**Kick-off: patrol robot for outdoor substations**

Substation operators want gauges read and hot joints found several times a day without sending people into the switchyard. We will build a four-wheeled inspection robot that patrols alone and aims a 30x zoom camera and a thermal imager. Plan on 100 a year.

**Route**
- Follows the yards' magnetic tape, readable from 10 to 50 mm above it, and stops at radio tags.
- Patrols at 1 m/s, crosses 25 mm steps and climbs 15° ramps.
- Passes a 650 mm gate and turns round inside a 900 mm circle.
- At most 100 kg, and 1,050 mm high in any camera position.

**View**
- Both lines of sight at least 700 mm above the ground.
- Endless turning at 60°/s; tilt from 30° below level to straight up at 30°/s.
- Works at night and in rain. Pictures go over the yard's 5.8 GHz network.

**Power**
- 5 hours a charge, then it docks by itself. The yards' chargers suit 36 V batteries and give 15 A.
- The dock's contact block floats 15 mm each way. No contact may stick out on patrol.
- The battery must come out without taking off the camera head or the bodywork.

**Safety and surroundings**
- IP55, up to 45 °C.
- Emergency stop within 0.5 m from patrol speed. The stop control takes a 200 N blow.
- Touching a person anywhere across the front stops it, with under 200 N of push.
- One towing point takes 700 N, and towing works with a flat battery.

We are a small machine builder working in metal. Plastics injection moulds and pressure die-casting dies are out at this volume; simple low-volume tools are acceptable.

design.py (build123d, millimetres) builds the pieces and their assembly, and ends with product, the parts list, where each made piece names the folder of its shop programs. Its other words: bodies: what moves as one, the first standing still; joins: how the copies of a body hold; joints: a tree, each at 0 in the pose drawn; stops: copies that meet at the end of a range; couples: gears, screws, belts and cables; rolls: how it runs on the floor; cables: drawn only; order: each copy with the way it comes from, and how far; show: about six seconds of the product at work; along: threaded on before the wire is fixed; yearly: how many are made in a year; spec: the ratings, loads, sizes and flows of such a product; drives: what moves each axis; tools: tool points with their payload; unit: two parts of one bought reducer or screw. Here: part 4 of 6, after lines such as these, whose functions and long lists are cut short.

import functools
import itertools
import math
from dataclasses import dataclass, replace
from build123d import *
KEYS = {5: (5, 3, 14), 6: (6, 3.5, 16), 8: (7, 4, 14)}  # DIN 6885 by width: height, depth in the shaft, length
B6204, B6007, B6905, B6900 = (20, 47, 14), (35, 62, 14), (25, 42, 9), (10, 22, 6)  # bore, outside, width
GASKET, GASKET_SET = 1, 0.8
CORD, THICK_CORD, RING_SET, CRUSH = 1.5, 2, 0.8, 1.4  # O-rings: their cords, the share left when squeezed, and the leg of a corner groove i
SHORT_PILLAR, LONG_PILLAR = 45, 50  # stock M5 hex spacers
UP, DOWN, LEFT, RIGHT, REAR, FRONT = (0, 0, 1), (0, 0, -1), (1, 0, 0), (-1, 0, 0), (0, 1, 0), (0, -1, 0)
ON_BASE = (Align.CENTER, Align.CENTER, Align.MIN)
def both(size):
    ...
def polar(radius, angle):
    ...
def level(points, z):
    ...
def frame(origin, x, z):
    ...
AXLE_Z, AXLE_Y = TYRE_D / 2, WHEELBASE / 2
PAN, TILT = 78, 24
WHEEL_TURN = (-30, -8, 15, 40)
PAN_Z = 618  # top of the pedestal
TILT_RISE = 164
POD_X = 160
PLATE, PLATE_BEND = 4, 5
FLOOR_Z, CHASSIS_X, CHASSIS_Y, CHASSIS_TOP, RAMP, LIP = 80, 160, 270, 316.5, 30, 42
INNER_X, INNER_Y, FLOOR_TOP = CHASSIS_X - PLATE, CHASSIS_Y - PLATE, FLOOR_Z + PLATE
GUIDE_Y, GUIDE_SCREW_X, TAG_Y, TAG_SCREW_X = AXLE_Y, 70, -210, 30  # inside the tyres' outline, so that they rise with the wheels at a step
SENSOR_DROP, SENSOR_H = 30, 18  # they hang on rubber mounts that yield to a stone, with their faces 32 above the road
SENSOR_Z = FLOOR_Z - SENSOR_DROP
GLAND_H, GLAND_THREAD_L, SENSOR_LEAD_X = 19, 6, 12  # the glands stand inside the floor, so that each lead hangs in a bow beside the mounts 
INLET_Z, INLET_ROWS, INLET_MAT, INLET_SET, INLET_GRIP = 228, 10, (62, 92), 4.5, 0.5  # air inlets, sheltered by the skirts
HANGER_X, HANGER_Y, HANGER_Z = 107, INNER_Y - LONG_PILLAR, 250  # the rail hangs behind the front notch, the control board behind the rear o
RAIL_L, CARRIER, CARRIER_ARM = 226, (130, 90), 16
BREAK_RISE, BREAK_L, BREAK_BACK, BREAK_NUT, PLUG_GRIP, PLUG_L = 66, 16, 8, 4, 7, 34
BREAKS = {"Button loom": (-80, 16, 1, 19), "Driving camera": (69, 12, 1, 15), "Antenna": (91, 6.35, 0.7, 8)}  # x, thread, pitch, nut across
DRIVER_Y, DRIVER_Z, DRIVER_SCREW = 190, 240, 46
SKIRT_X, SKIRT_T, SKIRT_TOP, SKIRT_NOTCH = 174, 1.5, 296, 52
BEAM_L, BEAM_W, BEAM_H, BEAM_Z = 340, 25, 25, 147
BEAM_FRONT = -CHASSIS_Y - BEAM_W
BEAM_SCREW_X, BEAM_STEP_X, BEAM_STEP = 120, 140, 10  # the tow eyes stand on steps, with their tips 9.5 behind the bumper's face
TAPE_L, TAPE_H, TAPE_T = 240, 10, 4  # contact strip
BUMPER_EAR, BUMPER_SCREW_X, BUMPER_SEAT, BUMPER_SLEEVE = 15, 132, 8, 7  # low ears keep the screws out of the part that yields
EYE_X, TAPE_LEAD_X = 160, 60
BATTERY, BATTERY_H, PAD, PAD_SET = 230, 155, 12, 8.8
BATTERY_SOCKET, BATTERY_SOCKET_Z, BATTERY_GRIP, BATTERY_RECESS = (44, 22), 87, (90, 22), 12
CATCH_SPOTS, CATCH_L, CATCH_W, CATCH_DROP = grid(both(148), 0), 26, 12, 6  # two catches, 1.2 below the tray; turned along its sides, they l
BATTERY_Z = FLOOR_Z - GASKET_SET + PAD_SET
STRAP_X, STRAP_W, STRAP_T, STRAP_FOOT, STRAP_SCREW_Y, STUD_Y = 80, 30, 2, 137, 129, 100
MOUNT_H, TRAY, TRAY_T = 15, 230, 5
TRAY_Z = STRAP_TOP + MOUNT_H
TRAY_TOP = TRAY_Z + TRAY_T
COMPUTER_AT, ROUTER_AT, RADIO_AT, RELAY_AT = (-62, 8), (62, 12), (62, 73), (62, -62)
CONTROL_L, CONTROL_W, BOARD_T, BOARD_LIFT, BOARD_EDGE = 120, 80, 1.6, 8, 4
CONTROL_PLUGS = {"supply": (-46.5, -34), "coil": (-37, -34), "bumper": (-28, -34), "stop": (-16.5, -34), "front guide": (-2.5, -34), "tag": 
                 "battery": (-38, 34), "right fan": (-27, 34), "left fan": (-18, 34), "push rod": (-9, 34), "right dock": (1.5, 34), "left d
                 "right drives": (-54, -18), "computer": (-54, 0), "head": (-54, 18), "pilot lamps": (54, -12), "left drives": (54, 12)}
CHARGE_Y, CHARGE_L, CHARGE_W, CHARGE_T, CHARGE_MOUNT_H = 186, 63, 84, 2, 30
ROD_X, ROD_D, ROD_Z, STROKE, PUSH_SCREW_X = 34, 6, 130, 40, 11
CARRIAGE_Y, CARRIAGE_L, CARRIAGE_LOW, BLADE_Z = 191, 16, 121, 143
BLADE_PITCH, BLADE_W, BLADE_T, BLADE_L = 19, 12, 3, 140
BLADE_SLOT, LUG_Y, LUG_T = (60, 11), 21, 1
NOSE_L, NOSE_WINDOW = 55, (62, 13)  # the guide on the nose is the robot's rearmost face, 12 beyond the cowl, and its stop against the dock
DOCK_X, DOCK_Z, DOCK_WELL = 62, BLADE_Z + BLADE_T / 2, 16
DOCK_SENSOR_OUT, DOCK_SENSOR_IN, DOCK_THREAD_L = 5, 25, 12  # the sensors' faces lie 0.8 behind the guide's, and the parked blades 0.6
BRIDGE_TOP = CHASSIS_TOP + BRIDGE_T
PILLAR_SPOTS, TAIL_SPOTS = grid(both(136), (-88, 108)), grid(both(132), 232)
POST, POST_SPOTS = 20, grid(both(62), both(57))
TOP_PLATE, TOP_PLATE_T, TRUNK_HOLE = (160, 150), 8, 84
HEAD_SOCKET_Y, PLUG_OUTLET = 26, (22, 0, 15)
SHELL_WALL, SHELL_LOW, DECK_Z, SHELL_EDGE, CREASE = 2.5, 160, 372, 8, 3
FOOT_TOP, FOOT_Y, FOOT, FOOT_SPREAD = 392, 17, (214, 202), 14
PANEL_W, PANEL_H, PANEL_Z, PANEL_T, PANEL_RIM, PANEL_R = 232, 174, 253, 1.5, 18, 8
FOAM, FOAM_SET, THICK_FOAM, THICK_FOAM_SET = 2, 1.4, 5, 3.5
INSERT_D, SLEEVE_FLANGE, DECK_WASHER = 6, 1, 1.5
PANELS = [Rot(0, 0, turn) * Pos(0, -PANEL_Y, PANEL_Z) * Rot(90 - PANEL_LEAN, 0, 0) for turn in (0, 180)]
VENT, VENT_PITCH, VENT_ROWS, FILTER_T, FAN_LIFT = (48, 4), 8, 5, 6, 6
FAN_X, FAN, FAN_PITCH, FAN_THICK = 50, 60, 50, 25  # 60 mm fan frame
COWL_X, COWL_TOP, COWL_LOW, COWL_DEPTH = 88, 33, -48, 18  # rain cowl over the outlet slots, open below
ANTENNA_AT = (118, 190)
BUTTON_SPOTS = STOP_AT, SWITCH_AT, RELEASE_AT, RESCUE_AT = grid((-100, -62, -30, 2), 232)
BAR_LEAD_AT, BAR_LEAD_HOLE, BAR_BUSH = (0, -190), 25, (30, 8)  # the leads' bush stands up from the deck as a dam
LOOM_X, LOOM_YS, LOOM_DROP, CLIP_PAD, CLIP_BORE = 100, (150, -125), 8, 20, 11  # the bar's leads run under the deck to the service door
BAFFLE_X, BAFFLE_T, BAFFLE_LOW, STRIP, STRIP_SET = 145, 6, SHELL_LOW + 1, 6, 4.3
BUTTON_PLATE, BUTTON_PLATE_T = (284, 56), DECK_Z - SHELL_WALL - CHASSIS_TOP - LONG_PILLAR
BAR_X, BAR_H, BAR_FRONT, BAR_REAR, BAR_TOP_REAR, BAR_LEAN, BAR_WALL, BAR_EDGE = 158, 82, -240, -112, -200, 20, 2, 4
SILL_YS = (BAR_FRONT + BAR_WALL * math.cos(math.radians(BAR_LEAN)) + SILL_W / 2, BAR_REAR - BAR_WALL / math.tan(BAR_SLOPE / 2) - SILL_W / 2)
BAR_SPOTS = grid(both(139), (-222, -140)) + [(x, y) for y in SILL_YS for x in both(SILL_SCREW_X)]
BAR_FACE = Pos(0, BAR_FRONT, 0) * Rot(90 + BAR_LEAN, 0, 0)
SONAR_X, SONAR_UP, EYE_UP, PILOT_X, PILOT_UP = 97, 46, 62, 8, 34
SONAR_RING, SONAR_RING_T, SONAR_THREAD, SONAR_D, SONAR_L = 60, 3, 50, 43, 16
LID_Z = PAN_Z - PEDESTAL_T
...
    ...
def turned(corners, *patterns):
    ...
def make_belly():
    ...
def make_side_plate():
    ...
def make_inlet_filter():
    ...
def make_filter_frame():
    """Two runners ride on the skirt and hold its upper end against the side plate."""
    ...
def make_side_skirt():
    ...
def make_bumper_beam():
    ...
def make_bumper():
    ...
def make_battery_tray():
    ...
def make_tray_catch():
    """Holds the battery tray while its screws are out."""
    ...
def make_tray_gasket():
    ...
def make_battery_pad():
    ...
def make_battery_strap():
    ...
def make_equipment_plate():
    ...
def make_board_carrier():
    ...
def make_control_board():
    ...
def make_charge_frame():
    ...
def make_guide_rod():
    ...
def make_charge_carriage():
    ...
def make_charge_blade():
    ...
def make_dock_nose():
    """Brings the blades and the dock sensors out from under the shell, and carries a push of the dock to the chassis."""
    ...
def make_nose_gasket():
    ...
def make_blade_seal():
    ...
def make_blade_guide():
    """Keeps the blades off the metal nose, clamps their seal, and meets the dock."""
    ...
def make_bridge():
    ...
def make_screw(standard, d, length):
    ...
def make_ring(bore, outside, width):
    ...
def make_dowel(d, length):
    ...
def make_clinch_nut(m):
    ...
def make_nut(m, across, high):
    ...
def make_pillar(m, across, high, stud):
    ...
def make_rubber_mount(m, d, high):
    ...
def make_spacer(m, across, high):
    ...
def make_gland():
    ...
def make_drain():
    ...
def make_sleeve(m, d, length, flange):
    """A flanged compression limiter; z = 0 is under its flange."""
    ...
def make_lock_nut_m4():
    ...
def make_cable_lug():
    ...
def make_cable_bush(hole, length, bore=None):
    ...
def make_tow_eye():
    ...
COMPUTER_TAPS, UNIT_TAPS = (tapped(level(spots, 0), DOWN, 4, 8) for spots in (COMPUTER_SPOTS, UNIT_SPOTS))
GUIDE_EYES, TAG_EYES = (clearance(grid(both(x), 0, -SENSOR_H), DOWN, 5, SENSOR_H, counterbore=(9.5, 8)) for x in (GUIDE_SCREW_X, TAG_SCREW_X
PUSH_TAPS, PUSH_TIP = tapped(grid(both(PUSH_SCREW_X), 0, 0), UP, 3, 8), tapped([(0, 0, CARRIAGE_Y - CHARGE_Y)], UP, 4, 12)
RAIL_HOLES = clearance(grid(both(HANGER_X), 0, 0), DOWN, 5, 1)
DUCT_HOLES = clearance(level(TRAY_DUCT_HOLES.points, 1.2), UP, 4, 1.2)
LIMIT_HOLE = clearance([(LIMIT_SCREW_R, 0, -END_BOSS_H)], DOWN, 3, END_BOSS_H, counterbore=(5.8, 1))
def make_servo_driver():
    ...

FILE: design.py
def make_battery():
    with BuildPart() as pack:
        extrude(rounded(BATTERY, BATTERY, 8), BATTERY_H)
        fillet(pack.faces().sort_by(Axis.Z)[-1].edges(), 3)
        for s in both(1):
            extrude(Plane((0, s * BATTERY / 2, BATTERY_SOCKET_Z), x_dir=LEFT, z_dir=(0, -s, 0)) * rounded(*BATTERY_SOCKET, 4), BATTERY_RECESS, mode=Mode.SUBTRACT)
            extrude(Plane((s * BATTERY / 2, 0, BATTERY_SOCKET_Z), x_dir=REAR, z_dir=(-s, 0, 0)) * rounded(*BATTERY_GRIP, 8), BATTERY_RECESS, mode=Mode.SUBTRACT)
    return pack.part


def make_computer():
    with BuildPart() as computer:
        extrude(rounded(96, 150, 3), 42)
        with GridLocations(8, 0, 11, 1), Locations((0, 0, 42)):
            Box(5, 150, 16, mode=Mode.SUBTRACT)
        with GridLocations(20, 0, 4, 1), Locations((0, -75, 16)):
            Box(14, 6, 12, mode=Mode.SUBTRACT)
        cut_holes(COMPUTER_TAPS)
    return computer.part


def make_network_unit(width, ports):
    with BuildPart() as unit:
        extrude(rounded(90, width, 3), 24)
        with GridLocations(0, 14, 1, ports), Locations((45, 0, 12)):
            Box(6, 12, 10, mode=Mode.SUBTRACT)
        cut_holes(UNIT_TAPS)
    return unit.part


def make_safety_relay():
    with BuildPart() as relay:
        extrude(rounded(90, 45, 2), 24)
        with GridLocations(0, 37, 1, 2), Locations((0, 0, 24)):
            Box(70, 8, 8, mode=Mode.SUBTRACT)
        cut_holes(UNIT_TAPS)
    return relay.part


def make_duct():
    with BuildPart() as duct:
        block(-10, 10, -100, 100, 0, 25)
        block(-8.8, 8.8, -100, 100, 1.2, 25, Mode.SUBTRACT)
        with GridLocations(0, 20, 1, 9), Locations((0, 0, 25)):
            Box(20, 8, 36, mode=Mode.SUBTRACT)
        cut_holes(DUCT_HOLES)
    return duct.part


def make_rail():
    with BuildPart() as rail:  # EN 60715 top hat, 35 x 7.5
        half = [(17.5, 7.5), (12.5, 7.5), (12.5, 1), (0, 1), (0, 0), (13.5, 0), (13.5, 6.5), (17.5, 6.5)]
        extrude(Plane.YZ * outline(half), RAIL_L / 2, both=True)
        mirror(about=Plane.XZ)
        cut_holes(RAIL_HOLES)
    return rail.part


def make_rail_unit(width):
    half = [(0, 7.5), (17.5, 7.5), (17.5, 6.5), (16.9, 6.5), (18.2, 4), (45, 4), (45, 46), (22.5, 46), (22.5, 60), (0, 60)]
    with BuildPart() as unit:
        extrude(Plane.YZ * outline(half), width / 2, both=True)
        mirror(about=Plane.XZ)
    return unit.part


def make_fan():
    with BuildPart() as fan:
        extrude(rounded(FAN, FAN, 4), FAN_THICK)
        drum(FAN - 3, 0, FAN_THICK, mode=Mode.SUBTRACT)
        drum(26, 0, FAN_THICK - 1)
        with Locations((0, 0, 1)), PolarLocations(20, 4, 45):
            Box(20, 3, 2)
        with Locations((0, 0, 13)), PolarLocations(19, 7):
            Box(16, 1.2, 18, rotation=(35, 0, 0))
        cut_holes(FAN_HOLES)
    return fan.part


def make_floor_sensor(length, width, eyes):
    with BuildPart() as sensor:
        extrude(rounded(length, width, 3), -SENSOR_H)
        cut_holes(eyes)
    return sensor.part


def make_push_rod_case():
    with BuildPart() as case:
        extrude(rounded(32, 20, 4), -56)
        drum(8.1, -54, 0, mode=Mode.SUBTRACT)
        cut_holes(PUSH_TAPS)
    return case.part


def make_push_rod():
    with BuildPart() as rod:
        drum(8, -53.5, CARRIAGE_Y - CHARGE_Y)
        cut_holes(PUSH_TIP)
    return rod.part


def make_tape_switch():
    with BuildPart() as tape:
        extrude(rounded(TAPE_L, TAPE_H, 1), TAPE_T)
    return tape.part


def make_panel_unit(thread, length, head):
    """A unit that goes through a panel hole: its threaded body, and the outline of its head."""
    return turned([(0, -length), (thread / 2, -length, 0.6), (thread / 2, 0), *head])


def make_break_socket(name):
    r = BREAKS[name][1] / 2
    return make_panel_unit(2 * r, BREAK_L, [(r + 2, 0), (r + 2, 2), (r, 2), (r, BREAK_BACK, 0.5), (0, BREAK_BACK)])


def make_break_nut(name):
    _, d, _, across = BREAKS[name]
    return make_nut(d, across, BREAK_NUT)


def make_break_plug(name):
    r = BREAKS[name][1] / 2
    return turned([(r, 0, 0.4), (r + 1.5, 0, 0.5), (r + 1.5, 12, 0.5), (r, 12), (r, PLUG_L, 1), (0, PLUG_L), (0, PLUG_GRIP + 0.5), (r, PLUG_GRIP + 0.5)])


def make_loom_clip():
    eye = Pos(0, 0, -LOOM_DROP) * Rot(90, 0, 0)
    with BuildPart() as clip:
        extrude(rounded(CLIP_PAD, CLIP_PAD, 2), -2)
        drum(CLIP_BORE + 3, -5, 5, eye)
        drum(CLIP_BORE, -5, 5, eye, Mode.SUBTRACT)
    return clip.part


def make_head_socket():
    with BuildPart() as socket:
        add(make_panel_unit(20, 12, [(14, 0), (14, 3), (11, 3), (11, 22, -3), (0, 22)]))
        drum(11, 0, PLUG_OUTLET[0], Pos(0, 0, PLUG_OUTLET[2]) * Rot(0, 90, 0))
    return socket.part


def make_pilot_lamp():
    return turned([(0, 0), (2.9, 0), (2.9, 1), (2.5, 1), (2.5, 8.6, -2.4), (0, 8.6)])


def make_sonar():
    return turned([(0, -SONAR_L), (SONAR_D / 2, -SONAR_L, 0.5), (SONAR_D / 2, 0), (SONAR_D / 2 - 3, 0), (0, -2)])


def make_stepper_case():
    with BuildPart() as case:
        extrude(outline([(x, y, 4) for x, y in ((-NEMA / 2, -NEMA / 2), (NEMA / 2, -NEMA / 2), (NEMA / 2, NEMA / 2), (-NEMA / 2, NEMA / 2))]), -NEMA_L)
        drum(B6900[1] - 0.03, 0, EAR_OUT - WORM_END)
        drum(15, 1, 2, mode=Mode.SUBTRACT)
        block(-8, 8, -NEMA / 2 - 6, 0, 2 - NEMA_L, 12 - NEMA_L)
        drum(NEMA_SHAFT + 0.06, 2 - NEMA_L, 2, mode=Mode.SUBTRACT)
        cut_holes(STEPPER_TAPS)
    return case.part


def make_stepper_shaft():
    with BuildPart() as shaft:
        drum(NEMA_SHAFT - 0.01, 2.3 - NEMA_L, 20)
        block(2, 3, -3, 3, 6, 20, Mode.SUBTRACT)
    return shaft.part


def make_read_head():
    with BuildPart() as reader:
        extrude(rounded(22, 11, 1), -12)
        cut_holes(READER_TAPS)
    return reader.part


def make_slip_ring_body():
    with BuildPart() as body:
        drum(2 * SLIP_D, -SLIP_HOLES.depth, 0)
        drum(SLIP_D, 0, SLIP_L)
        drum(SLIP_ROTOR + 0.1, 4, SLIP_L, mode=Mode.SUBTRACT)
        cut_holes(SLIP_HOLES)
    return body.part


def make_slip_ring_rotor():
    return make_dowel(SLIP_ROTOR - 0.06, SLIP_L + 6)


def make_gap_pad():
    with BuildPart() as pad:
        Box(GAP_PAD, GAP_PAD, GAP_PAD_T, align=ON_BASE)
    return pad.part


def make_limit_switch():
    with BuildPart() as switch:
        block(LIMIT_R, LIMIT_SCREW_R + 5, -4, 4, -END_BOSS_H, 0)
        cut_holes(LIMIT_HOLE)
    return switch.part


def make_camera(half, top, lens):
    with BuildPart() as camera:
        extrude(Pos(0, (top + SHELF_Y) / 2, -22) * rounded(2 * half, top - SHELF_Y, 3), -76)
        revolve(section([(0, -22), (lens / 2, -22), (lens / 2, -3, 1), (lens / 2 - 4, -3), (lens / 2 - 8, -8), (0, -5)]))
        cut_holes(CAMERA_TAPS)
    return camera.part


def make_codec():
    with BuildPart() as codec:
        extrude(Pos(0, 9, 0) * rounded(42, 18, 2), 21, both=True)
        drum(9, -8, 0, Pos(*CODEC_SOCKET) * Rot(-90, 0, 0))
        cut_holes(CODEC_TAPS)
    return codec.part


def make_wiper_case():
    with BuildPart() as case:
        extrude(Pos(0, -7.25) * rounded(13, 26.5, 1.5), -24)
        drum(WIPER_SHAFT + 0.1, -20, 0, mode=Mode.SUBTRACT)
        cut_holes(WIPER_TAPS)
    return case.part


def make_wiper_shaft():
    with BuildPart() as shaft:
        drum(WIPER_SHAFT, -19.7, WIPER_Z)
        drum(4, WIPER_Z, WIPER_Z + 7.5)
        block(1.5, 3, -3, 3, WIPER_Z, WIPER_Z + 7.5, Mode.SUBTRACT)
    return shaft.part


def make_led_module():
    return turned([(0, 0), (LED_D / 2, 0, 1), (LED_D / 2, LED_L), (LED_D / 2 - 2, LED_L), (4, 8), (3, 10, -1), (0, 10)])


# ---------------------------------------------------------------- where everything stands

HERE = [Pos()]
SIDES = [Pos(), Rot(0, 0, 180)]
AXLES = [frame((s * INNER_X, y, AXLE_Z), (0, s, 0), (s, 0, 0)) for s in both(1) for y in (-AXLE_Y, AXLE_Y)]
WHEELS = [at * Rot(0, 0, turn) for at, turn in zip(AXLES, WHEEL_TURN)]
MOTORS = [at * frame((0, ADAPTER_Y, BEVEL_Z), UP, REAR) for at in AXLES]
RAIL = frame((0, 1 - HANGER_Y, HANGER_Z), LEFT, FRONT)
RAIL_UNITS = {"Converter 24 V": (-71.5, 52), "Converter 12 V": (-19, 52), "Breaker": (16.5, 17.5), "Terminal block": (37.5, 23.5), "Contactor": (67.5, 35.5), "Drive fuses": (91.5, 12)}  # x, width
FILTERS = [side * frame((CHASSIS_X, 0, INLET_Z), REAR, LEFT) for side in SIDES]
STRAPS = [side * Pos(STRAP_X, 0, 0) for side in SIDES]
BATTERY_TRAY = Pos(0, 0, FLOOR_Z - GASKET_SET)
CATCHES = [side * Pos(*CATCH_SPOTS[0], FLOOR_Z - CATCH_DROP) for side in SIDES]
GUIDES, TAG = [Pos(0, y, SENSOR_Z) for y in both(GUIDE_Y)], Pos(0, TAG_Y, SENSOR_Z)
NOSE = frame((0, CHASSIS_Y + GASKET_SET, DOCK_Z), RIGHT, REAR)
BLADE_PORT = NOSE * Pos(0, 0, NOSE_L)
TRAY_AT = Pos(0, 0, TRAY_Z)
CARRIER_AT = frame((0, HANGER_Y, HANGER_Z), LEFT, REAR)
CONTROL = CARRIER_AT * Pos(0, 0, BOARD_LIFT)
DOOR = PANELS[1] * Pos(0, 0, FOAM_SET)
FANS = [DOOR * Pos(x, 0, PANEL_T - FAN_LIFT) * Rot(180, 0, 0) for x in both(FAN_X)]
PUSH = frame((0, CHARGE_Y, ROD_Z), RIGHT, REAR)
CARRIAGE = Pos(0, CARRIAGE_Y, CARRIAGE_LOW)
BLADES = [Pos(x, CARRIAGE_Y, BLADE_Z) for x in BLADE_XS]
LUGS = [at * Pos(0, LUG_Y, BLADE_T) for at in BLADES]
BEAM = Pos(0, BEAM_FRONT + BEAM_W / 2, BEAM_Z)
BUMPER = frame((0, BEAM_FRONT, BEAM_Z), LEFT, FRONT)
BRIDGE = Pos(0, 0, CHASSIS_TOP)
MAST_TOP = Pos(0, 0, LID_Z - TOP_PLATE_T)
HEAD_SOCKET = Pos(0, HEAD_SOCKET_Y, LID_Z)
BAR = Pos(0, 0, DECK_Z + FOAM_SET)
SONARS = [BAR * BAR_FACE * Pos(x, SONAR_UP, GASKET_SET) for x in both(SONAR_X)]
REAR_SONAR = DOOR * REAR_SONAR_WAY.seats(GASKET_SET)[0]
DRIVE_EYE = BAR * BAR_FACE * Pos(0, EYE_UP)
PAN_BASE = Pos(0, 0, PAN_Z)
PANNED = PAN_BASE * Rot(0, 0, PAN)
HEAD = PANNED * Pos(0, 0, TILT_RISE)
TILTED = HEAD * Rot(-TILT, 0, 0)
ALONG_SHAFT = frame((0, 0, 0), DOWN, RIGHT)
GEARS = [PAN_BASE * Pos(0, 0, PAN_GEAR_Z), TILTED * ALONG_SHAFT * Pos(0, 0, -TILT_GEAR_X)]
BRACKETS = [PANNED * Pos(0, 0, PAN_GEAR_Z) * WORM_AT, HEAD * ALONG_SHAFT * Pos(0, 0, -TILT_GEAR_X) * WORM_AT]
WORMS = [at * frame((0, 0, 0), REAR, LEFT) for at in BRACKETS]
STEPPERS = [at * frame((EAR_OUT, 0, 0), REAR, RIGHT) for at in BRACKETS]
SENSOR_PLATES = [at * Pos(0, 0, BRACKET_HALF) for at in BRACKETS]
ENDS = [HEAD * frame((s * END_IN, 0, 0), (0, s, 0), (s, 0, 0)) for s in both(1)]
KEEPER = ENDS[0] * Pos(0, 0, KEEPER_Z)
HEAD_BOARD = ENDS[1] * Pos(0, HEAD_BOARD_Y, -BOARD_LIFT) * Rot(0, 180, 0)
LIMITS = [ENDS[1] * Rot(0, 0, a) for a in LIMIT_ANGLES]
TRIP = TILTED * frame((TRIP_T / 2 - TRIP_X, 0, 0), FRONT, RIGHT) * Rot(0, 0, TRIP_TURN)
PODS = [TILTED * frame((x, 0, 0), LEFT, FRONT) for x in (-POD_X, POD_X)]
POD_FLANGES = [at * frame((s * POD_HALF, 0, 0), FRONT, (-s, 0, 0)) for at, s in zip(PODS, both(1))]
BEZELS = [at * Pos(0, 0, BEZEL_Z) for at in PODS]
CAPS = [at * Pos(0, 0, POD_REAR + CAP_T) * Rot(0, 180, 0) for at in PODS]
LAMPS = [at * Pos(0, LAMP_Y, LAMP_REAR) for at in PODS]
WIPER = BEZELS[0] * Pos(*WIPER_AT)
PARKED = WIPER * Rot(0, 0, WIPER_PARK)
ROCKER = PARKED * Pos(WIPER_REACH, 0, WIPER_PIN_Z) * Rot(90, 0, 0)
FLIP = Rot(180, 0, 0)


def within(frames, *inner):
    """Each of the inner places in each of the frames."""
    inner = [at for some in inner for at in (some if isinstance(some, list) else [some])]
    return [outer * at for outer in (frames if isinstance(frames, list) else [frames]) for at in inner]


def rise(z):
    return Pos(0, 0, z)


def key_at(width, shaft, z):
    return frame((shaft / 2 - KEYS[width][1], 0, z), UP, LEFT)


SCREWS = {
    "Housing screw": ("ISO4762", 6, 20, within(AXLES, HOUSING_HOLES.seats())),
    "Reducer screw": ("ISO4762", 5, 20, within(AXLES, REDUCER_HOLES.seats())),
    "Motor screw": ("ISO4762", 5, 16, within(MOTORS, MOTOR_HOLES.seats())),
    "Hub bolt": ("ISO4762", 8, 16, within(WHEELS, WEB_HOLES.seats())),
    "Rim screw": ("ISO4762", 5, 18, within(WHEELS, RIM_HOLES.seats())),
    "Axle screw": ("ISO4762", 8, 20, within(WHEELS, rise(HUB_END + AXLE_WASHER_T))),
    "Driver screw": ("ISO7380", 4, 10, within(SIDES, DRIVER_HOLES.seats())),
    "Fan screw": ("ISO4762", 4, 30, within(FANS, FAN_HOLES.seats())),
    "Floor sensor screw": ("ISO7380", 5, 10, GUIDE_HOLES.seats() + TAG_HOLES.seats()),
    "Sensor foot screw": ("ISO4762", 5, 16, within(GUIDES, GUIDE_EYES.seats()) + within(TAG, TAG_EYES.seats())),

    "Tray screw": ("ISO7380", 5, 12, within(BATTERY_TRAY, WELL_COVER_HOLES.seats())),
    "Catch screw": ("ISO7380", 5, 20, within(CATCHES, CATCH_HOLE.seats())),
    "Nose screw": ("ISO4762", 5, 16, NOSE_HOLES.seats()),
    "Blade guide screw": ("ISO10642", 5, 16, within(BLADE_PORT, BLADE_GUIDE_HOLES.seats(GASKET_SET))),
    "Filter screw": ("ISO7380", 4, 16, within(FILTERS, FILTER_HOLES.seats())),
    "Shelf screw": ("ISO10642", 4, 16, within(PODS, SHELF_POST_HOLES.seats())),
    "Rail screw": ("ISO7380", 5, 8, within(RAIL, RAIL_HOLES.seats())),
    "Carrier screw": ("ISO7380", 5, 12, within(CARRIER_AT, CARRIER_HOLES.seats())),
    "Beam screw": ("ISO4762", 6, 16, BEAM_HOLES.seats()),
    "Bumper screw": ("ISO7380", 5, 20, within(BUMPER, BUMPER_HOLES.seats(SLEEVE_FLANGE - 0.5))),
    "Strap screw": ("ISO10642", 5, 10, STRAP_FEET.seats()),
    "Plate screw": ("ISO4762", 4, 10, within(TRAY_AT, TRAY_HOLES.seats())),
    "Unit screw": ("ISO7380", 4, 10, within(TRAY_AT, UNIT_HOLES.seats())),
    "Duct screw": ("ISO7380", 4, 12, within(rise(TRAY_TOP), DUCT_HOLES.seats())),
    "Board screw": ("ISO4762", 3, 6, within(CONTROL, CONTROL_HOLES.seats()) + within(HEAD_BOARD, HEAD_BOARD_HOLES.seats())),
    "Charge frame screw": ("ISO7380", 5, 8, CHARGE_FEET.seats()),
    "Charge mount screw": ("ISO7380", 5, 10, CHARGE_HOLES.seats()),
    "Rod screw": ("ISO7380", 3, 8, ROD_FRONT.seats() + ROD_REAR.seats()),
    "Push rod screw": ("ISO4762", 3, 8, PUSH_HOLES.seats()),
    "Carriage screw": ("ISO4762", 4, 25, within(CARRIAGE, CARRIAGE_HOLE.seats())),
    "Blade screw": ("ISO4762", 3, 10, within(BLADES, BLADE_HOLES.seats())),
    "Lug screw": ("ISO4762", 3, 4, within(LUGS, rise(LUG_T))),
    "Bridge screw": ("ISO4762", 6, 16, within(BRIDGE, BRIDGE_HOLES.seats())),
    "Post foot screw": ("ISO4762", 6, 20, within(BRIDGE, POST_FEET.seats())),
    "Post head screw": ("ISO10642", 6, 20, within(MAST_TOP, POST_HEADS.seats())),
    "Skirt screw": ("ISO7380", 4, 10, within(SIDES, SKIRT_HOLES.seats())),
    "Deck screw": ("ISO7380", 5, 12, DECK_SCREWS.seats(DECK_WASHER) + TAIL_SCREWS.seats(DECK_WASHER)),
    "Panel screw": ("ISO7380", 4, 10, within(PANELS, PANEL_HOLES.seats(FOAM_SET))),
    "Bar screw": ("ISO7380", 4, 10, within(DECK_BAR_HOLES.exits(), rise(SLEEVE_FLANGE))),
    "Plinth screw": ("ISO4762", 6, 16, within(PAN_BASE, PLINTH_HOLES.seats())),
    "Neck screw": ("ISO10642", 5, 16, within(PAN_BASE, NECK_SIDE_HOLES.seats())),
    "Grease plug": ("ISO4026", 6, 6, within(PAN_BASE, GREASE_TAP.seats(-0.3))),
    "Spindle screw": ("ISO4762", 5, 12, within(PAN_BASE, NECK_HOLES.seats())),
    "Slip ring screw": ("ISO4762", 3, 8, within(PAN_BASE * rise(SPINDLE_Z), SLIP_HOLES.seats())),
    "Pan hub screw": ("ISO10642", 4, 14, within(PANNED, PAN_HUB_HOLES.seats())),
    "Pan bracket screw": ("ISO4762", 4, 16, within(HEAD, HEAD_BRACKET_HOLES.seats())),
    "Tilt bracket screw": ("ISO7380", 4, 14, within(ENDS[0], END_BRACKET_HOLES.seats())),
    "End plate screw": ("ISO10642", 4, 16, within(ENDS, END_HOLES.seats())),
    "Stepper screw": ("ISO7380", 3, 12, within(BRACKETS, STEPPER_HOLES.seats())),
    "Sensor plate screw": ("ISO4762", 3, 8, within(SENSOR_PLATES, SENSOR_PLATE_HOLES.seats())),
    "Read head screw": ("ISO4762", 2.5, 6, within(SENSOR_PLATES, READER_HOLES.seats())),
    "Keeper screw": ("ISO4762", 3, 6, within(KEEPER, KEEPER_HOLES.seats())),
    "Limit switch screw": ("ISO4762", 3, 10, within(LIMITS, LIMIT_HOLE.seats())),
    "Worm set screw": ("ISO4026", 3, 4, within(WORMS, WORM_SET_TAP.seats(-0.5))),
    "Wheel set screw": ("ISO4026", 4, 6, within(GEARS, GEAR_SET_TAP.seats())),
    "Trip set screw": ("ISO4026", 4, 6, within(TRIP, TRIP_SET_TAP.seats(-1 - SHAFT_FLAT[1]))),
    "Pod set screw": ("ISO4026", 6, 12, within(POD_FLANGES, POD_SET_TAPS.seats(-0.5 - SHAFT_FLAT[1])[0], POD_SET_TAPS.seats(-0.5)[1])),
    "Pod flange screw": ("ISO4762", 4, 16, within(POD_FLANGES, POD_FLANGE_HOLES.seats())),
    "Bezel screw": ("ISO10642", 3, 16, within(BEZELS, CAP_HOLES.seats())),
    "Rear cap screw": ("ISO10642", 3, 16, within(CAPS, CAP_HOLES.seats())),
    "Retainer screw": ("ISO4762", 3, 6, within(BEZELS, RETAINER_HOLES.seats())),
    "Camera screw": ("ISO7380", 3, 6, within(BEZELS, CAMERA_HOLES.seats(), CODEC_HOLES.seats())),
    "Wiper screw": ("ISO10642", 3, 12, within(BEZELS[0], WIPER_HOLES.seats())),
    "Hood screw": ("ISO7380", 4, 10, within(PODS, HOOD_TAPS.seats(HOOD_R + HOOD_T - POD_R))),
    "Lamp screw": ("ISO4762", 4, 30, within(LAMPS, LAMP_HOLES.seats())),
}

PLACES = {name: screw[3] for name, screw in SCREWS.items()} | {name: [RAIL * Pos(x, 0)] for name, (x, _) in RAIL_UNITS.items()} | {
    "Belly": HERE, "Side plate": SIDES, "Side skirt": SIDES,
    "Housing nut": within(SIDES, HOUSING_NUTS.exits()), "Lip nut": within(SIDES, LIP_NUTS.exits()), "Strap nut": within(STRAPS, STRAP_NUTS.exits()), "Tray nut": WELL_NUTS.exits(),
    "Hanger nut": HANGER_NUTS[0].exits() + HANGER_NUTS[1].exits(), "Hanger pillar": HANGER_NUTS[0].seats() + HANGER_NUTS[1].seats(),
    "Tail nut": [Pos(*p, CHASSIS_TOP - PLATE) * FLIP for p in TAIL_SPOTS], "Tail pillar": [Pos(*p, CHASSIS_TOP) for p in TAIL_SPOTS],
    "Skirt standoff": within(SIDES, SKIRT_POSTS.seats(-PLATE)),
    "Bumper beam": [BEAM], "Bumper": [BUMPER], "Bumper sleeve": within(BUMPER, BUMPER_HOLES.seats(-0.5)), "Tape switch": [BUMPER], "Tow eye": [BUMPER * Pos(x, 0, -BEAM_STEP) for x in both(EYE_X)],
    "Guide sensor": GUIDES, "Tag reader": [TAG], "Sensor mount": [Pos(*p) for p in level(GUIDE_HOLES.points + TAG_HOLES.points, SENSOR_Z)],
    "Dock nose": [NOSE], "Nose gasket": [NOSE * rise(-0.1 - GASKET_SET)], **dict.fromkeys(("Dock sensor", "Dock sensor nut"), within(NOSE, DOCK_TAPS.seats())), "Dock lead bush": DOCK_LEADS.seats(),
    "Tape lead bush": TAPE_LEAD.seats(), "Floor bush": FLOOR_LEADS.exits(), "Pod bush": within(POD_FLANGES, rise(POD_PAD - 1)), "Lamp bush": within(PODS, LAMP_WAY.exits()),
    "Rail": [RAIL], "Fan": FANS, "Fan standoff": within(within(DOOR, FAN_POSTS.seats()), FLIP), "Board carrier": [CARRIER_AT],
    **{f"{name} {part}": at for name, hole in BREAK_HOLES.items()
       for part, at in (("socket", within(CARRIER_AT, hole.seats())), ("socket nut", within(CARRIER_AT, hole.exits())), ("plug", within(CARRIER_AT * rise(BREAK_L - PLATE - PLUG_GRIP), hole.exits())))},
    "Loom clip": [Pos(LOOM_X, y, DECK_Z - SHELL_WALL) for y in LOOM_YS],
    "Servo driver": within(SIDES, [frame((INNER_X, y, DRIVER_Z), FRONT, RIGHT) for y in both(DRIVER_Y)]),
    "Inlet filter": FILTERS, "Filter frame": FILTERS, "Filter nut": within(SIDES, FILTER_NUTS.exits()),
    **dict.fromkeys(("Tray catch", "Catch spacer"), CATCHES),
    "Battery tray": [BATTERY_TRAY], "Tray gasket": [BATTERY_TRAY * rise(-0.1)], "Drain": within(BATTERY_TRAY, DRAIN_TAPS.seats()),
    "Battery pad": [BATTERY_TRAY], "Battery": [rise(BATTERY_Z)], "Battery strap": STRAPS, "Strap stud": within(STRAPS, STRAP_STUDS.seats(-STRAP_T)),
    "Plate mount": within(STRAPS, STRAP_STUDS.seats()), "Equipment plate": [TRAY_AT],
    "Computer": [Pos(*COMPUTER_AT, TRAY_TOP)], "Router": [Pos(*ROUTER_AT, TRAY_TOP)], "Radio": [Pos(*RADIO_AT, TRAY_TOP)], "Safety relay": [Pos(*RELAY_AT, TRAY_TOP)],
    "Wiring duct": [rise(TRAY_TOP)], "Duct nut": within(TRAY_AT, TRAY_DUCT_HOLES.exits()),
    "Control board": [CONTROL], "Board pillar": within(CARRIER_AT, CONTROL_TAPS.seats()) + within(ENDS[1], END_BOARD_TAPS.seats()),
    "Charge frame": HERE, "Charge mount": [Pos(p[0], p[1], FLOOR_TOP) for p in CHARGE_FEET.points], "Push rod case": [PUSH], "Push rod": [PUSH],
    "Guide rod": [PUSH * Pos(x, 0, CHARGE_T) for x in both(ROD_X)], "Charge carriage": [CARRIAGE], "Charge blade": BLADES, "Cable lug": LUGS,
    "Blade seal": [BLADE_PORT * rise(-0.1)], "Blade guide": [BLADE_PORT * rise(GASKET_SET)],
    "Bridge": [BRIDGE], "Mast post": [Pos(*p, BRIDGE_TOP) for p in POST_SPOTS], "Top plate": [MAST_TOP], "Shell pillar": within(BRIDGE, PILLAR_TAPS.seats()), "Trunk socket": [rise(BRIDGE_TOP)], "Head socket": [HEAD_SOCKET],
    **dict.fromkeys(("Side baffle", "Side seal"), [frame((x, 0, 0), REAR, LEFT) for x in (BAFFLE_X, -BAFFLE_X - BAFFLE_T)]), **dict.fromkeys(("End baffle", "End seal"), within(SIDES, rise(BAFFLE_LOW))),
    "Button plate": [rise(DECK_Z - SHELL_WALL)], "Deck washer": DECK_SCREWS.seats() + TAIL_SCREWS.seats(), "Bar sleeve": DECK_BAR_HOLES.exits(),
    "Bar gasket": [rise(DECK_Z + FOAM_SET - FOAM)], "Pedestal gasket": [rise(FOOT_TOP)],
    "Shell": HERE, "Panel insert": PANEL_INSERTS[0].seats() + PANEL_INSERTS[1].seats(), "Panel gasket": PANELS,
    "Front panel": [PANELS[0] * rise(FOAM_SET)], "Service door": [DOOR], "Vent filter": [DOOR * FLIP],
    "Vent cowl": [DOOR * rise(PANEL_T)], "Cowl roof": [DOOR * Pos(0, COWL_TOP + PANEL_T, PANEL_T) * Rot(90, 0, 0)], "Rear sonar seal": [DOOR * REAR_SONAR_WAY.seats(-0.1)[0]], "Rear sonar": [REAR_SONAR], "Rear sonar nut": within(DOOR, REAR_SONAR_WAY.exits()),
    "Release switch": [Pos(*RELEASE_AT, DECK_Z)], "Rescue socket": [Pos(*RESCUE_AT, DECK_Z)], "Bar bush": DECK_WAYS[2].seats(), "Bar sill": [BAR * Pos(0, y) for y in SILL_YS],
    "Antenna": [Pos(*ANTENNA_AT, DECK_Z)], "Antenna nut": DECK_WAYS[0].exits(), "Stop button": [Pos(*STOP_AT, DECK_Z)], "Power switch": [Pos(*SWITCH_AT, DECK_Z)], "Button nut": within(DECK_WAYS[1].exits(), rise(BUTTON_PLATE_T)),
    "Sensor bar": [BAR], "Left cheek": [BAR], "Right cheek": [BAR], "Bar nut": [BAR * Pos(*p, BAR_WALL) for p in BAR_SPOTS],
    "Sensor bezel": SONARS, "Ultrasonic unit": within(SONARS, rise(SONAR_RING_T - 1.5)), "Bezel seal": within(SONARS, rise(-0.1 - GASKET_SET)),
    "Bezel nut": within(SONARS, rise(-BAR_WALL - GASKET_SET) * FLIP),
    "Driving camera": [DRIVE_EYE], "Driving camera nut": [DRIVE_EYE * rise(-BAR_WALL) * FLIP], "Pilot lamp": [BAR * BAR_FACE * Pos(x, PILOT_UP, -BAR_WALL - 1) for x in both(PILOT_X)],
    "Pedestal front": HERE, "Pedestal back": HERE, "Pedestal lid": [rise(LID_Z)],
    "Axle housing": AXLES, "Housing ring": within(AXLES, rise(HOUSING_FACE + RING_SET * THICK_CORD / 2)), "Axle": WHEELS, "Coupling": WHEELS, "Wheel hub": WHEELS,
    "Axle bearing inner": within(WHEELS, rise(INNER_BEARING), rise(OUTER_BEARING)), "Axle bearing outer": within(AXLES, rise(INNER_BEARING), rise(OUTER_BEARING)),
    "Axle circlip": within(AXLES, rise(CLIP_Z)), "Axle seal": within(AXLES, rise(HOUSING_END - 7)),
    "Coupling key": within(WHEELS, key_at(5, STUB_D, STUB_KEY_Z)), "Hub key": within(WHEELS, key_at(6, B6204[0], HUB_KEY_Z)), "Axle washer": within(WHEELS, rise(HUB_END)),
    "Inner rim": WHEELS, "Outer rim": WHEELS, "Tyre": within(WHEELS, rise(WHEEL_MID)),
    "Reducer case": AXLES, "Reducer output": WHEELS, "Reducer input": MOTORS, "Motor case": MOTORS, "Motor shaft": MOTORS,
    "Plinth ring": within(PAN_BASE, rise(RING_SET * THICK_CORD / 2), rise(PLINTH_RING_Z)), "Pan hub ring": [PANNED * rise(HEAD_LOW + RING_SET * THICK_CORD / 2)],
    "Plinth": [PAN_BASE], "Neck": [PAN_BASE], "Pan spindle": [PAN_BASE], "Pan seal": [PAN_BASE * rise(NECK_H - PAN_SEAL[2])], "Pan hub": [PANNED],
    "Pan bearing inner": within(PAN_BASE, rise(LOWER_BEARING), rise(UPPER_BEARING)), "Pan bearing outer": within(PANNED, rise(LOWER_BEARING), rise(UPPER_BEARING)),
    "Inner spacer": [PAN_BASE * rise(UPPER_BEARING - SPACER_H)], "Bearing spacer": [PANNED * rise(UPPER_BEARING - SPACER_H)], "Pan circlip": [PANNED * rise(LOWER_BEARING - CLIP_62[1])], "Lock nut": [PAN_BASE * rise(NUT_Z)],
    "Slip ring body": [PAN_BASE * rise(SPINDLE_Z)], "Slip ring rotor": [PANNED * rise(SPINDLE_Z + 4.3)], "Cable quill": within(SENSOR_PLATES[0], QUILL_HOLE.seats()),
    "Drive hose": within(SENSOR_PLATES[0], QUILL_HOLE.seats(-QUILL_NECK - HOSE_L)),
    "Worm wheel": GEARS, "Wheel key": within(GEARS, key_at(GEAR_KEY, GEAR_BORE, GEAR_KEY_Z)), "Magnet ring": within(GEARS, rise(GEAR_W / 2)),
    "Worm": WORMS, "Worm bracket": BRACKETS, "Worm bearing inner": within(WORMS, rise(-WORM_END), rise(EAR_IN)), "Worm bearing outer": within(WORMS, rise(-WORM_END), rise(EAR_IN)),
    "Worm adjuster": within(WORMS, rise(-WORM_END)), "Adjuster nut": within(WORMS, rise(-EAR_FAR) * FLIP),
    "Stepper case": STEPPERS, "Stepper shaft": STEPPERS, "Pan sensor plate": SENSOR_PLATES[:1], "Tilt sensor plate": SENSOR_PLATES[1:], "Read head": within(SENSOR_PLATES, Pos(0, READER_Y)),
    "Head housing": [HEAD], "Head gasket": within(ENDS, rise(-0.1 - GASKET_SET)), "Drive end plate": ENDS[:1], "Board end plate": ENDS[1:],
    "Head dowel": within(HEAD, HEAD_DOWELS[0].seats(-7), HEAD_DOWELS[1].seats(-7)),
    "Pan bracket dowel": within(HEAD, HEAD_BRACKET_DOWELS.seats(-HEAD_FLOOR_T - DOWEL_DEPTH)), "Tilt bracket dowel": within(ENDS[0], END_BRACKET_DOWELS.seats(-END_T - DOWEL_DEPTH)),
    "Wave spring": [ENDS[1] * rise(B6905[2] - END_BOSS_H)], "Shelf post": within(within(BEZELS, SHELF_POSTS.seats()), FLIP),
    "Tilt bearing inner": within(ENDS, rise(-END_BOSS_H)), "Tilt bearing outer": within(ENDS, rise(-END_BOSS_H)), "Tilt seal": within(ENDS, rise(END_T - TILT_SEAL[2])),
    "Bearing keeper": [KEEPER], "Tilt circlip": [ENDS[0] * rise(B6905[2] - END_BOSS_H)],
    "Tilt shaft": [TILTED * ALONG_SHAFT], "Trip ring": [TRIP], "Stop pin": within(ENDS[1], END_STOP_HOLES.seats(-END_T)), "Limit switch": LIMITS, "Head board": [HEAD_BOARD],
    "Gap pad": [HEAD_BOARD * Pos(*at, -BOARD_LIFT) for at in STEP_DRIVERS.values()],
    "Shaft ring": within(TILTED * ALONG_SHAFT, [rise(z) for z in both((SHAFT_END + SHAFT_STEP) / 2)]), "Flange ring": within(POD_FLANGES, rise(RING_SET * CORD / 2)),
    "Camera tube": PODS[:1], "Thermal tube": PODS[1:], "Pod flange": POD_FLANGES, "Camera bezel": BEZELS[:1], "Thermal bezel": BEZELS[1:], "Rear cap": CAPS,
    "Front gasket": within(BEZELS, rise(-0.1 - GASKET_SET)), "Rear gasket": within(CAPS, rise(-0.1 - GASKET_SET)),
    "Camera window": BEZELS[:1], "Thermal mount": BEZELS[1:], "Thermal window": [BEZELS[1] * rise(CAP_T - 2 - GERMANIUM_T)], "Window ring": within(BEZELS, rise(WINDOW_SEAT + RING_SET * CORD / 2)),
    "Camera bracket": BEZELS, "Zoom camera": BEZELS[:1], "Thermal camera": BEZELS[1:], "Video encoder": within(BEZELS, Pos(0, SHELF_Y, CODEC_Z)),
    "Camera hood": PODS[:1], "Thermal hood": PODS[1:], "Hood spacer": within(PODS, HOOD_TAPS.seats()),
    "Lamp housing": LAMPS, "Lamp cap": within(LAMPS, rise(LAMP_BODY)), "LED module": within(LAMPS, rise(LAMP_END - LED_L)), "Lamp glass": within(LAMPS, rise(LAMP_GLASS_Z)),
    "Lamp ring": within(LAMPS, rise((LAMP_SEAT + LAMP_GLASS_Z) / 2)),
    "Wiper case": [WIPER], "Wiper ring": [WIPER * rise(1)], "Wiper shaft": [PARKED], "Wiper arm": [PARKED * rise(WIPER_Z)],
    "Wiper blade": [PARKED * Pos(WIPER_REACH, 0, CAP_T - WIPER_PRESS)], "Blade holder": [PARKED * Pos(WIPER_REACH, 0, HOLDER_Z)], "Wiper pin": [ROCKER * rise(-WIPER_PIN[1] / 2)],
    "Wiper nut": [PARKED * rise(WIPER_Z + WIPER_T)],
}


def placed(piece, name):
    return [at * piece for at in PLACES[name]]


def screws(name):
    return placed(make_screw(*SCREWS[name][:3]), name)

# ---------------------------------------------------------------- names, steps and cable ways for the product's description

CORNERS = ("front left", "rear left", "front right", "rear right")
ALL = (0, 1)
OUT_OF_CHASSIS, OUT_OF_BAR, OUT_OF_DOOR = [(0, 0, 250)], [(0, 38, -14), (0, 0, -90)], [(0, 12, 0), (0, 0, -15), (0, 80, 0)]


def of(*names, share=ALL):
    """The copies of these pieces; share (k, n) takes the k-th of n equal parts."""
    return [f"{name}-{i + 1}" for name in names for i in range(len(PLACES[name])) if i * share[1] // len(PLACES[name]) == share[0]]


def place(copy):
    name, _, number = copy.rpartition("-")
    return PLACES[name][int(number) - 1]


def spot(at, *point):
    return [round(v, 4) for v in (at * Pos(*point)).position]


def aim(at, way=UP):
    return [round(v, 6) for v in ((at * Pos(*way)).position - at.position)]


def put(copies, way, travel, at=Pos(), **more):
    return {"put": copies if isinstance(copies, list) else [copies], "from": aim(at, way), "travel": travel, **more}


def steer(copies, at, *moves):
    return {"put": copies if isinstance(copies, list) else [copies], "path": [aim(at, move) for move in moves]}


def first(*copies):
    return {"put": list(copies)}


def along(name, share=ALL, way=UP, travel=None, then=None):
    """Steps that bring each copy in along its own axis; then: the moves that lead out of the room that it lies in."""
    ways = {}
    for copy in of(name, share=share):
        ways.setdefault(tuple(round(v, 5) + 0 for v in aim(place(copy), way)), []).append(copy)
    travel = travel or (SCREWS[name][2] + 4 if name in SCREWS else 15)
    if then:
        return [{"put": copies, "path": [[travel * v for v in axis], *map(list, then)]} for axis, copies in ways.items()]
    return [{"put": copies, "from": list(axis), "travel": travel} for axis, copies in ways.items()]


def group(name, *steps):
    return {"group": name, "steps": [step for some in steps for step in (some if isinstance(some, list) else [some])]}


def pairs(name, other, how):
    """Joins each copy to the copy of the other piece that shares its place in the count."""
    hosts = of(other)
    return [[copy, hosts[i * len(hosts) // len(PLACES[name])], how] for i, copy in enumerate(of(name))]


def way(body, at, *points):
    return [(body, Vector(spot(at, *p[:3])), Vector(aim(at, p[3])) if len(p) > 3 else None) for p in points]


def fixed(*points):
    return way("chassis", Pos(), *points)


def cable(d, colour, *ways):
    stops = [stop for some in ways for stop in some]
    through = []
    for k, (body, point, heading) in enumerate(stops):
        heading = heading if heading is not None else (stops[k + 1][1] - point).normalized() + (point - stops[k - 1][1]).normalized()
        through.append([body, [round(v, 2) for v in point], [round(v, 3) for v in heading.normalized()]])
    return {"d": d, "finish": f"{colour} rubber", "through": through}


def from_control(plug, sideways=0, rising=1):
    """Out of the control board's plug, and a quarter turn up, down or sideways."""
    x, y = CONTROL_PLUGS[plug]
    return way("chassis", CONTROL, (x, y, BOARD_T, UP), (x + 15 * sideways, y - 15 * rising, BOARD_T + 15, (sideways, -rising, 0)))


def forward(plug, lane, *points, leaves=-108):
    """From the control board over its carrier and along the duct."""
    x, z, top = 5 * (lane % 3 - 1), TRAY_TOP + 6 + 5 * (lane // 3), HANGER_Z + 60 + 4 * (lane // 3)
    side = CONTROL_PLUGS[plug][0]
    return from_control(plug) + fixed((side, HANGER_Y + 8, top, FRONT), (x, 112, z, FRONT), (x, leaves, z, FRONT), *points)


def to_socket(name, x=0, z=0):
    """Into the back of a socket on the board carrier."""
    return fixed((BREAKS[name][0] + x, HANGER_Y - PLATE - BREAK_BACK, HANGER_Z + BREAK_RISE + z, REAR))


def from_plug(name, x=0, z=0):
    return fixed((BREAKS[name][0] + x, spot(place(f"{name} plug-1"), 0, 0, PLUG_L)[1], HANGER_Z + BREAK_RISE + z, REAR))


def under_deck(lane, x, y):
    """Forward through the shell's clips, in one of five lanes, and up through the bar's bush at x, y from its middle."""
    u, v = polar(3.2, 72 * lane)
    z, y = DECK_Z - SHELL_WALL - LOOM_DROP + v, BAR_LEAD_AT[1] + y
    return fixed(*[(LOOM_X + u, clip + past, z, FRONT) for clip, past in zip(LOOM_YS, both(CLIP_PAD / 2))], (70 + u, y + 12, z - 8), (22 + x, y, z - 12, RIGHT),
                 (x, y, DECK_Z - 6, UP), (x, y, DECK_Z + BAR_BUSH[1], UP))


def through_floor(y):
    """Down through a gland, and in a bow to the sensor below it."""
    return fixed((0, y, FLOOR_TOP + GLAND_H, DOWN), (0, y, FLOOR_TOP - GLAND_THREAD_L, DOWN), (SENSOR_LEAD_X, y, SENSOR_Z, DOWN))


def from_head(plug, heading=UP):
    return way("head", HEAD_BOARD, (*HEAD_PLUGS[plug], BOARD_T, heading))


def rail_top(unit, x=0, y=0, heading=UP):
    return (RAIL_UNITS[unit][0] + x, y - HANGER_Y - 25, HANGER_Z + 45, heading)


def rail_foot(unit, x=0, y=0, heading=DOWN):
    return (RAIL_UNITS[unit][0] + x, y - HANGER_Y - 25, HANGER_Z - 45, heading)


def made(folder, material, finish, **more):
    return {"folder": folder, "material": material, "finish": finish, **more}


def bought(name, finish, material, grams, *threads, **more):
    listed = [t for some in threads for t in (some if isinstance(some, list) else [some])]
    return {"bought": name, "finish": finish, "material": material, "grams": grams, **({"threads": listed} if listed else {}), **more}


def thread(male, d, pitch, z0, z1):
    return {"male": male, "d": d, "pitch": pitch, "from": [0, 0, z0], "to": [0, 0, z1]}


def taps(holes):
    return [{"male": False, "d": holes.d, "pitch": holes.lead, "from": list(p), "to": list(p - n * holes.depth)} for p, n in holes.mouths]


def hinge(name, on, moves, at, **more):
    return {"name": name, "type": "hinge", "on": on, "moves": moves, "at": spot(at, 0, 0, 0), "axis": aim(at), **more}


def axle_steps(k):
    at, unit = WHEELS[k], (k, 4)
    inner, outer = (of("Axle bearing inner", "Axle bearing outer", share=(2 * k + i, 8)) for i in (0, 1))
    return [group(f"{CORNERS[k]} axle", first(*of("Axle", share=unit)), put(inner, DOWN, 40, at), put(outer, UP, 40, at), along("Coupling key", unit), along("Hub key", unit),
                  put(of("Coupling", share=unit), DOWN, 25, at)),
            group(f"{CORNERS[k]} housing", first(*of("Axle housing", share=unit)), put(f"@{CORNERS[k]} axle", UP, 90, at), along("Axle circlip", unit, travel=25), along("Axle seal", unit, travel=25),
                  along("Housing ring", unit, DOWN)),
            put(f"@{CORNERS[k]} housing", UP, 15, at), *along("Housing screw", unit)]


def motor_steps(k):
    unit = (k, 4)
    return [steer(of("Reducer case", "Reducer output", "Reducer input", share=unit), AXLES[k], (0, 0, -66), (0, 250, 0)), *along("Reducer screw", unit),
            put(of("Motor case", "Motor shaft", share=unit), UP, 150), *along("Motor screw", unit)]


def wheel_steps(k):
    at, unit = WHEELS[k], (k, 4)
    return [group(f"{CORNERS[k]} wheel", first(*of("Inner rim", share=unit)), put(of("Wheel hub", share=unit), UP, 20, at), along("Hub bolt", unit),
                  put(of("Tyre", share=unit), UP, 90, at), put(of("Outer rim", share=unit), UP, 30, at), along("Rim screw", unit)),
            put(f"@{CORNERS[k]} wheel", UP, 100, at), *along("Axle washer", unit), *along("Axle screw", unit)]


def worm_steps(k, joint):
    """The set screw follows the adjuster, so that the stepper's shaft takes none of the preload."""
    at, unit = WORMS[k], (k, 2)
    far, near = (of("Worm bearing inner", "Worm bearing outer", share=(2 * k + i, 4)) for i in (0, 1))
    return [group(f"{joint} worm", first(*of("Worm", share=unit)), put(far, DOWN, 12, at), put(near, UP, 12, at)),
            group(f"{joint} sensor", first(*of(f"{joint.title()} sensor plate")), along("Read head", unit, DOWN), along("Read head screw", unit)),
            group(f"{joint} drive", first(*of("Worm bracket", share=unit)), put(f"@{joint} worm", UP, 85, at), put(of("Stepper case", "Stepper shaft", share=unit), UP, 25, at),
                  along("Stepper screw", unit), along("Worm adjuster", unit, DOWN), along("Adjuster nut", unit),
                  along("Worm set screw", unit), put(f"@{joint} sensor", UP, 50, BRACKETS[k]), along("Sensor plate screw", unit))]


def tilt_bearing(k):
    return of("Tilt bearing inner", "Tilt bearing outer", share=(k, 2))


def pod_steps(k, kind, window, extras):
    at, unit = PODS[k], (k, 2)
    return [group(f"{kind} lamp", first(*of("Lamp housing", share=unit)), along("LED module", unit, travel=30), along("Lamp ring", unit), along("Lamp glass", unit), along("Lamp cap", unit, travel=20)),
            group(f"{kind} shelf", first(*of("Camera bracket", share=unit)), along("Shelf post", unit, DOWN, 25)),
            group(f"{kind} front", first(f"{kind.title()} bezel-1"), along("Window ring", unit, DOWN), put(window, DOWN, 15, at), put(f"@{kind} shelf", DOWN, 15, at), along("Retainer screw", unit), extras,
                  put(f"{'Zoom' if k == 0 else 'Thermal'} camera-1", REAR, 100, at), along("Video encoder", unit, REAR), along("Camera screw", unit)),
            group(f"{kind} pod", first(f"{kind.title()} tube-1"), along("Flange ring", unit, DOWN), along("Pod flange", unit, DOWN), along("Pod flange screw", unit),
                  along("Pod bush", unit, travel=9, then=[aim(at, (0, 0, 150))]), along("Lamp bush", unit, travel=20, then=[aim(at, (0, 0, 150))]),
                  put(f"@{kind} lamp", FRONT, 20, at), along("Lamp screw", unit, travel=60),
                  along("Front gasket", unit), put(f"@{kind} front", UP, 220, at), along("Bezel screw", unit), along("Shelf screw", unit),
                  along("Hood spacer", unit), put(f"{kind.title()} hood-1", REAR, 70, at), along("Hood screw", unit))]


if __name__ == "__main__":
    assembly = Compound(children=[
        *placed(make_belly(), "Belly"),  # Belly
        *placed(make_side_plate(), "Side plate"),  # Side plate
        *placed(make_side_skirt(), "Side skirt"),  # Side skirt
        *placed(make_clinch_nut(6), "Housing nut"),  # Housing nut
        *placed(make_clinch_nut(6), "Lip nut"),  # Lip nut
        *placed(make_clinch_nut(5), "Strap nut"),  # Strap nut
        *placed(make_clinch_nut(5), "Tray nut"),  # Tray nut
        *placed(make_clinch_nut(5), "Hanger nut"),  # Hanger nut
        *placed(make_pillar(5, 8, LONG_PILLAR, 7), "Hanger pillar"),  # Hanger pillar
        *placed(make_clinch_nut(5), "Tail nut"),  # Tail nut
        *placed(make_pillar(5, 8, LONG_PILLAR, 7), "Tail pillar"),  # Tail pillar
        *placed(make_ring(4, SKIRT_POSTS.d, SKIRT_X - INNER_X), "Skirt standoff"),  # Skirt standoff
        *placed(make_bumper_beam(), "Bumper beam"),  # Bumper beam
        *placed(make_bumper(), "Bumper"),  # Bumper
        *placed(make_sleeve(5, BUMPER_SLEEVE, BUMPER_SEAT - 0.5, 11), "Bumper sleeve"),  # Bumper sleeve
        *placed(make_tape_switch(), "Tape switch"),  # Tape switch
        *placed(make_tow_eye(), "Tow eye"),  # Tow eye
        *placed(make_floor_sensor(160, 24, GUIDE_EYES), "Guide sensor"),  # Guide sensor
        *placed(make_floor_sensor(80, 50, TAG_EYES), "Tag reader"),  # Tag reader
        *placed(make_rubber_mount(5, 20, SENSOR_DROP), "Sensor mount"),  # Sensor mount
        *placed(make_dock_nose(), "Dock nose"),  # Dock nose
        *placed(make_nose_gasket(), "Nose gasket"),  # Nose gasket
        *placed(make_cable_bush(DOCK_LEADS.d, 6, 3), "Dock lead bush"),  # Dock lead bush
        *placed(make_panel_unit(8, DOCK_SENSOR_IN, [(4, DOCK_SENSOR_OUT, 0.5), (0, DOCK_SENSOR_OUT)]), "Dock sensor"),  # Dock sensor
        *placed(make_nut(8, 13, 3), "Dock sensor nut"),  # Dock sensor nut
        *placed(make_cable_bush(TAPE_LEAD.d, 6, 3), "Tape lead bush"),  # Tape lead bush
        *placed(make_gland(), "Floor bush"),  # Floor bush
        *placed(make_cable_bush(POD_WAY, 6.8), "Pod bush"),  # Pod bush
        *placed(make_cable_bush(LAMP_WAY.d, 9), "Lamp bush"),  # Lamp bush
        *placed(make_rail(), "Rail"),  # Rail
        *placed(make_fan(), "Fan"),  # Fan
        *placed(make_ring(4, FAN_POSTS.d, FAN_LIFT), "Fan standoff"),  # Fan standoff
        *placed(make_board_carrier(), "Board carrier"),  # Board carrier
        *placed(make_break_socket("Button loom"), "Button loom socket"),  # Button loom socket
        *placed(make_break_nut("Button loom"), "Button loom socket nut"),  # Button loom socket nut
        *placed(make_break_plug("Button loom"), "Button loom plug"),  # Button loom plug
        *placed(make_break_socket("Driving camera"), "Driving camera socket"),  # Driving camera socket
        *placed(make_break_nut("Driving camera"), "Driving camera socket nut"),  # Driving camera socket nut
        *placed(make_break_plug("Driving camera"), "Driving camera plug"),  # Driving camera plug
        *placed(make_break_socket("Antenna"), "Antenna socket"),  # Antenna socket
        *placed(make_break_nut("Antenna"), "Antenna socket nut"),  # Antenna socket nut
        *placed(make_break_plug("Antenna"), "Antenna plug"),  # Antenna plug
        *placed(make_loom_clip(), "Loom clip"),  # Loom clip
        *placed(make_servo_driver(), "Servo driver"),  # Servo driver
        *placed(make_inlet_filter(), "Inlet filter"),  # Inlet filter
        *placed(make_filter_frame(), "Filter frame"),  # Filter frame
        *placed(make_clinch_nut(4), "Filter nut"),  # Filter nut
        *placed(make_battery_tray(), "Battery tray"),  # Battery tray
        *placed(make_tray_gasket(), "Tray gasket"),  # Tray gasket
        *placed(make_tray_catch(), "Tray catch"),  # Tray catch
        *placed(make_ring(5.3, 10, CATCH_DROP), "Catch spacer"),  # Catch spacer
        *placed(make_drain(), "Drain"),  # Drain
        *placed(make_battery_pad(), "Battery pad"),  # Battery pad
        *placed(make_battery(), "Battery"),  # Battery
        *placed(make_battery_strap(), "Battery strap"),  # Battery strap
        *placed(make_dowel(4, 7), "Strap stud"),  # Strap stud
        *placed(make_rubber_mount(4, 15, MOUNT_H), "Plate mount"),  # Plate mount
        *placed(make_equipment_plate(), "Equipment plate"),  # Equipment plate
        *placed(make_computer(), "Computer"),  # Computer
        *placed(make_network_unit(76, 5), "Router"),  # Router
        *placed(make_network_unit(36, 2), "Radio"),  # Radio
        *placed(make_safety_relay(), "Safety relay"),  # Safety relay
        *placed(make_duct(), "Wiring duct"),  # Wiring duct
        *placed(make_lock_nut_m4(), "Duct nut"),  # Duct nut
        *placed(make_control_board(), "Control board"),  # Control board
        *placed(make_pillar(3, 5.5, BOARD_LIFT, 4), "Board pillar"),  # Board pillar
        *placed(make_charge_frame(), "Charge frame"),  # Charge frame
        *placed(make_spacer(5, 10, CHARGE_MOUNT_H), "Charge mount"),  # Charge mount
        *placed(make_push_rod_case(), "Push rod case"),  # Push rod case
        *placed(make_push_rod(), "Push rod"),  # Push rod
        *placed(make_guide_rod(), "Guide rod"),  # Guide rod
        *placed(make_charge_carriage(), "Charge carriage"),  # Charge carriage
        *placed(make_charge_blade(), "Charge blade"),  # Charge blade
        *placed(make_cable_lug(), "Cable lug"),  # Cable lug
        *placed(make_blade_seal(), "Blade seal"),  # Blade seal
        *placed(make_blade_guide(), "Blade guide"),  # Blade guide
        *placed(make_bridge(), "Bridge"),  # Bridge
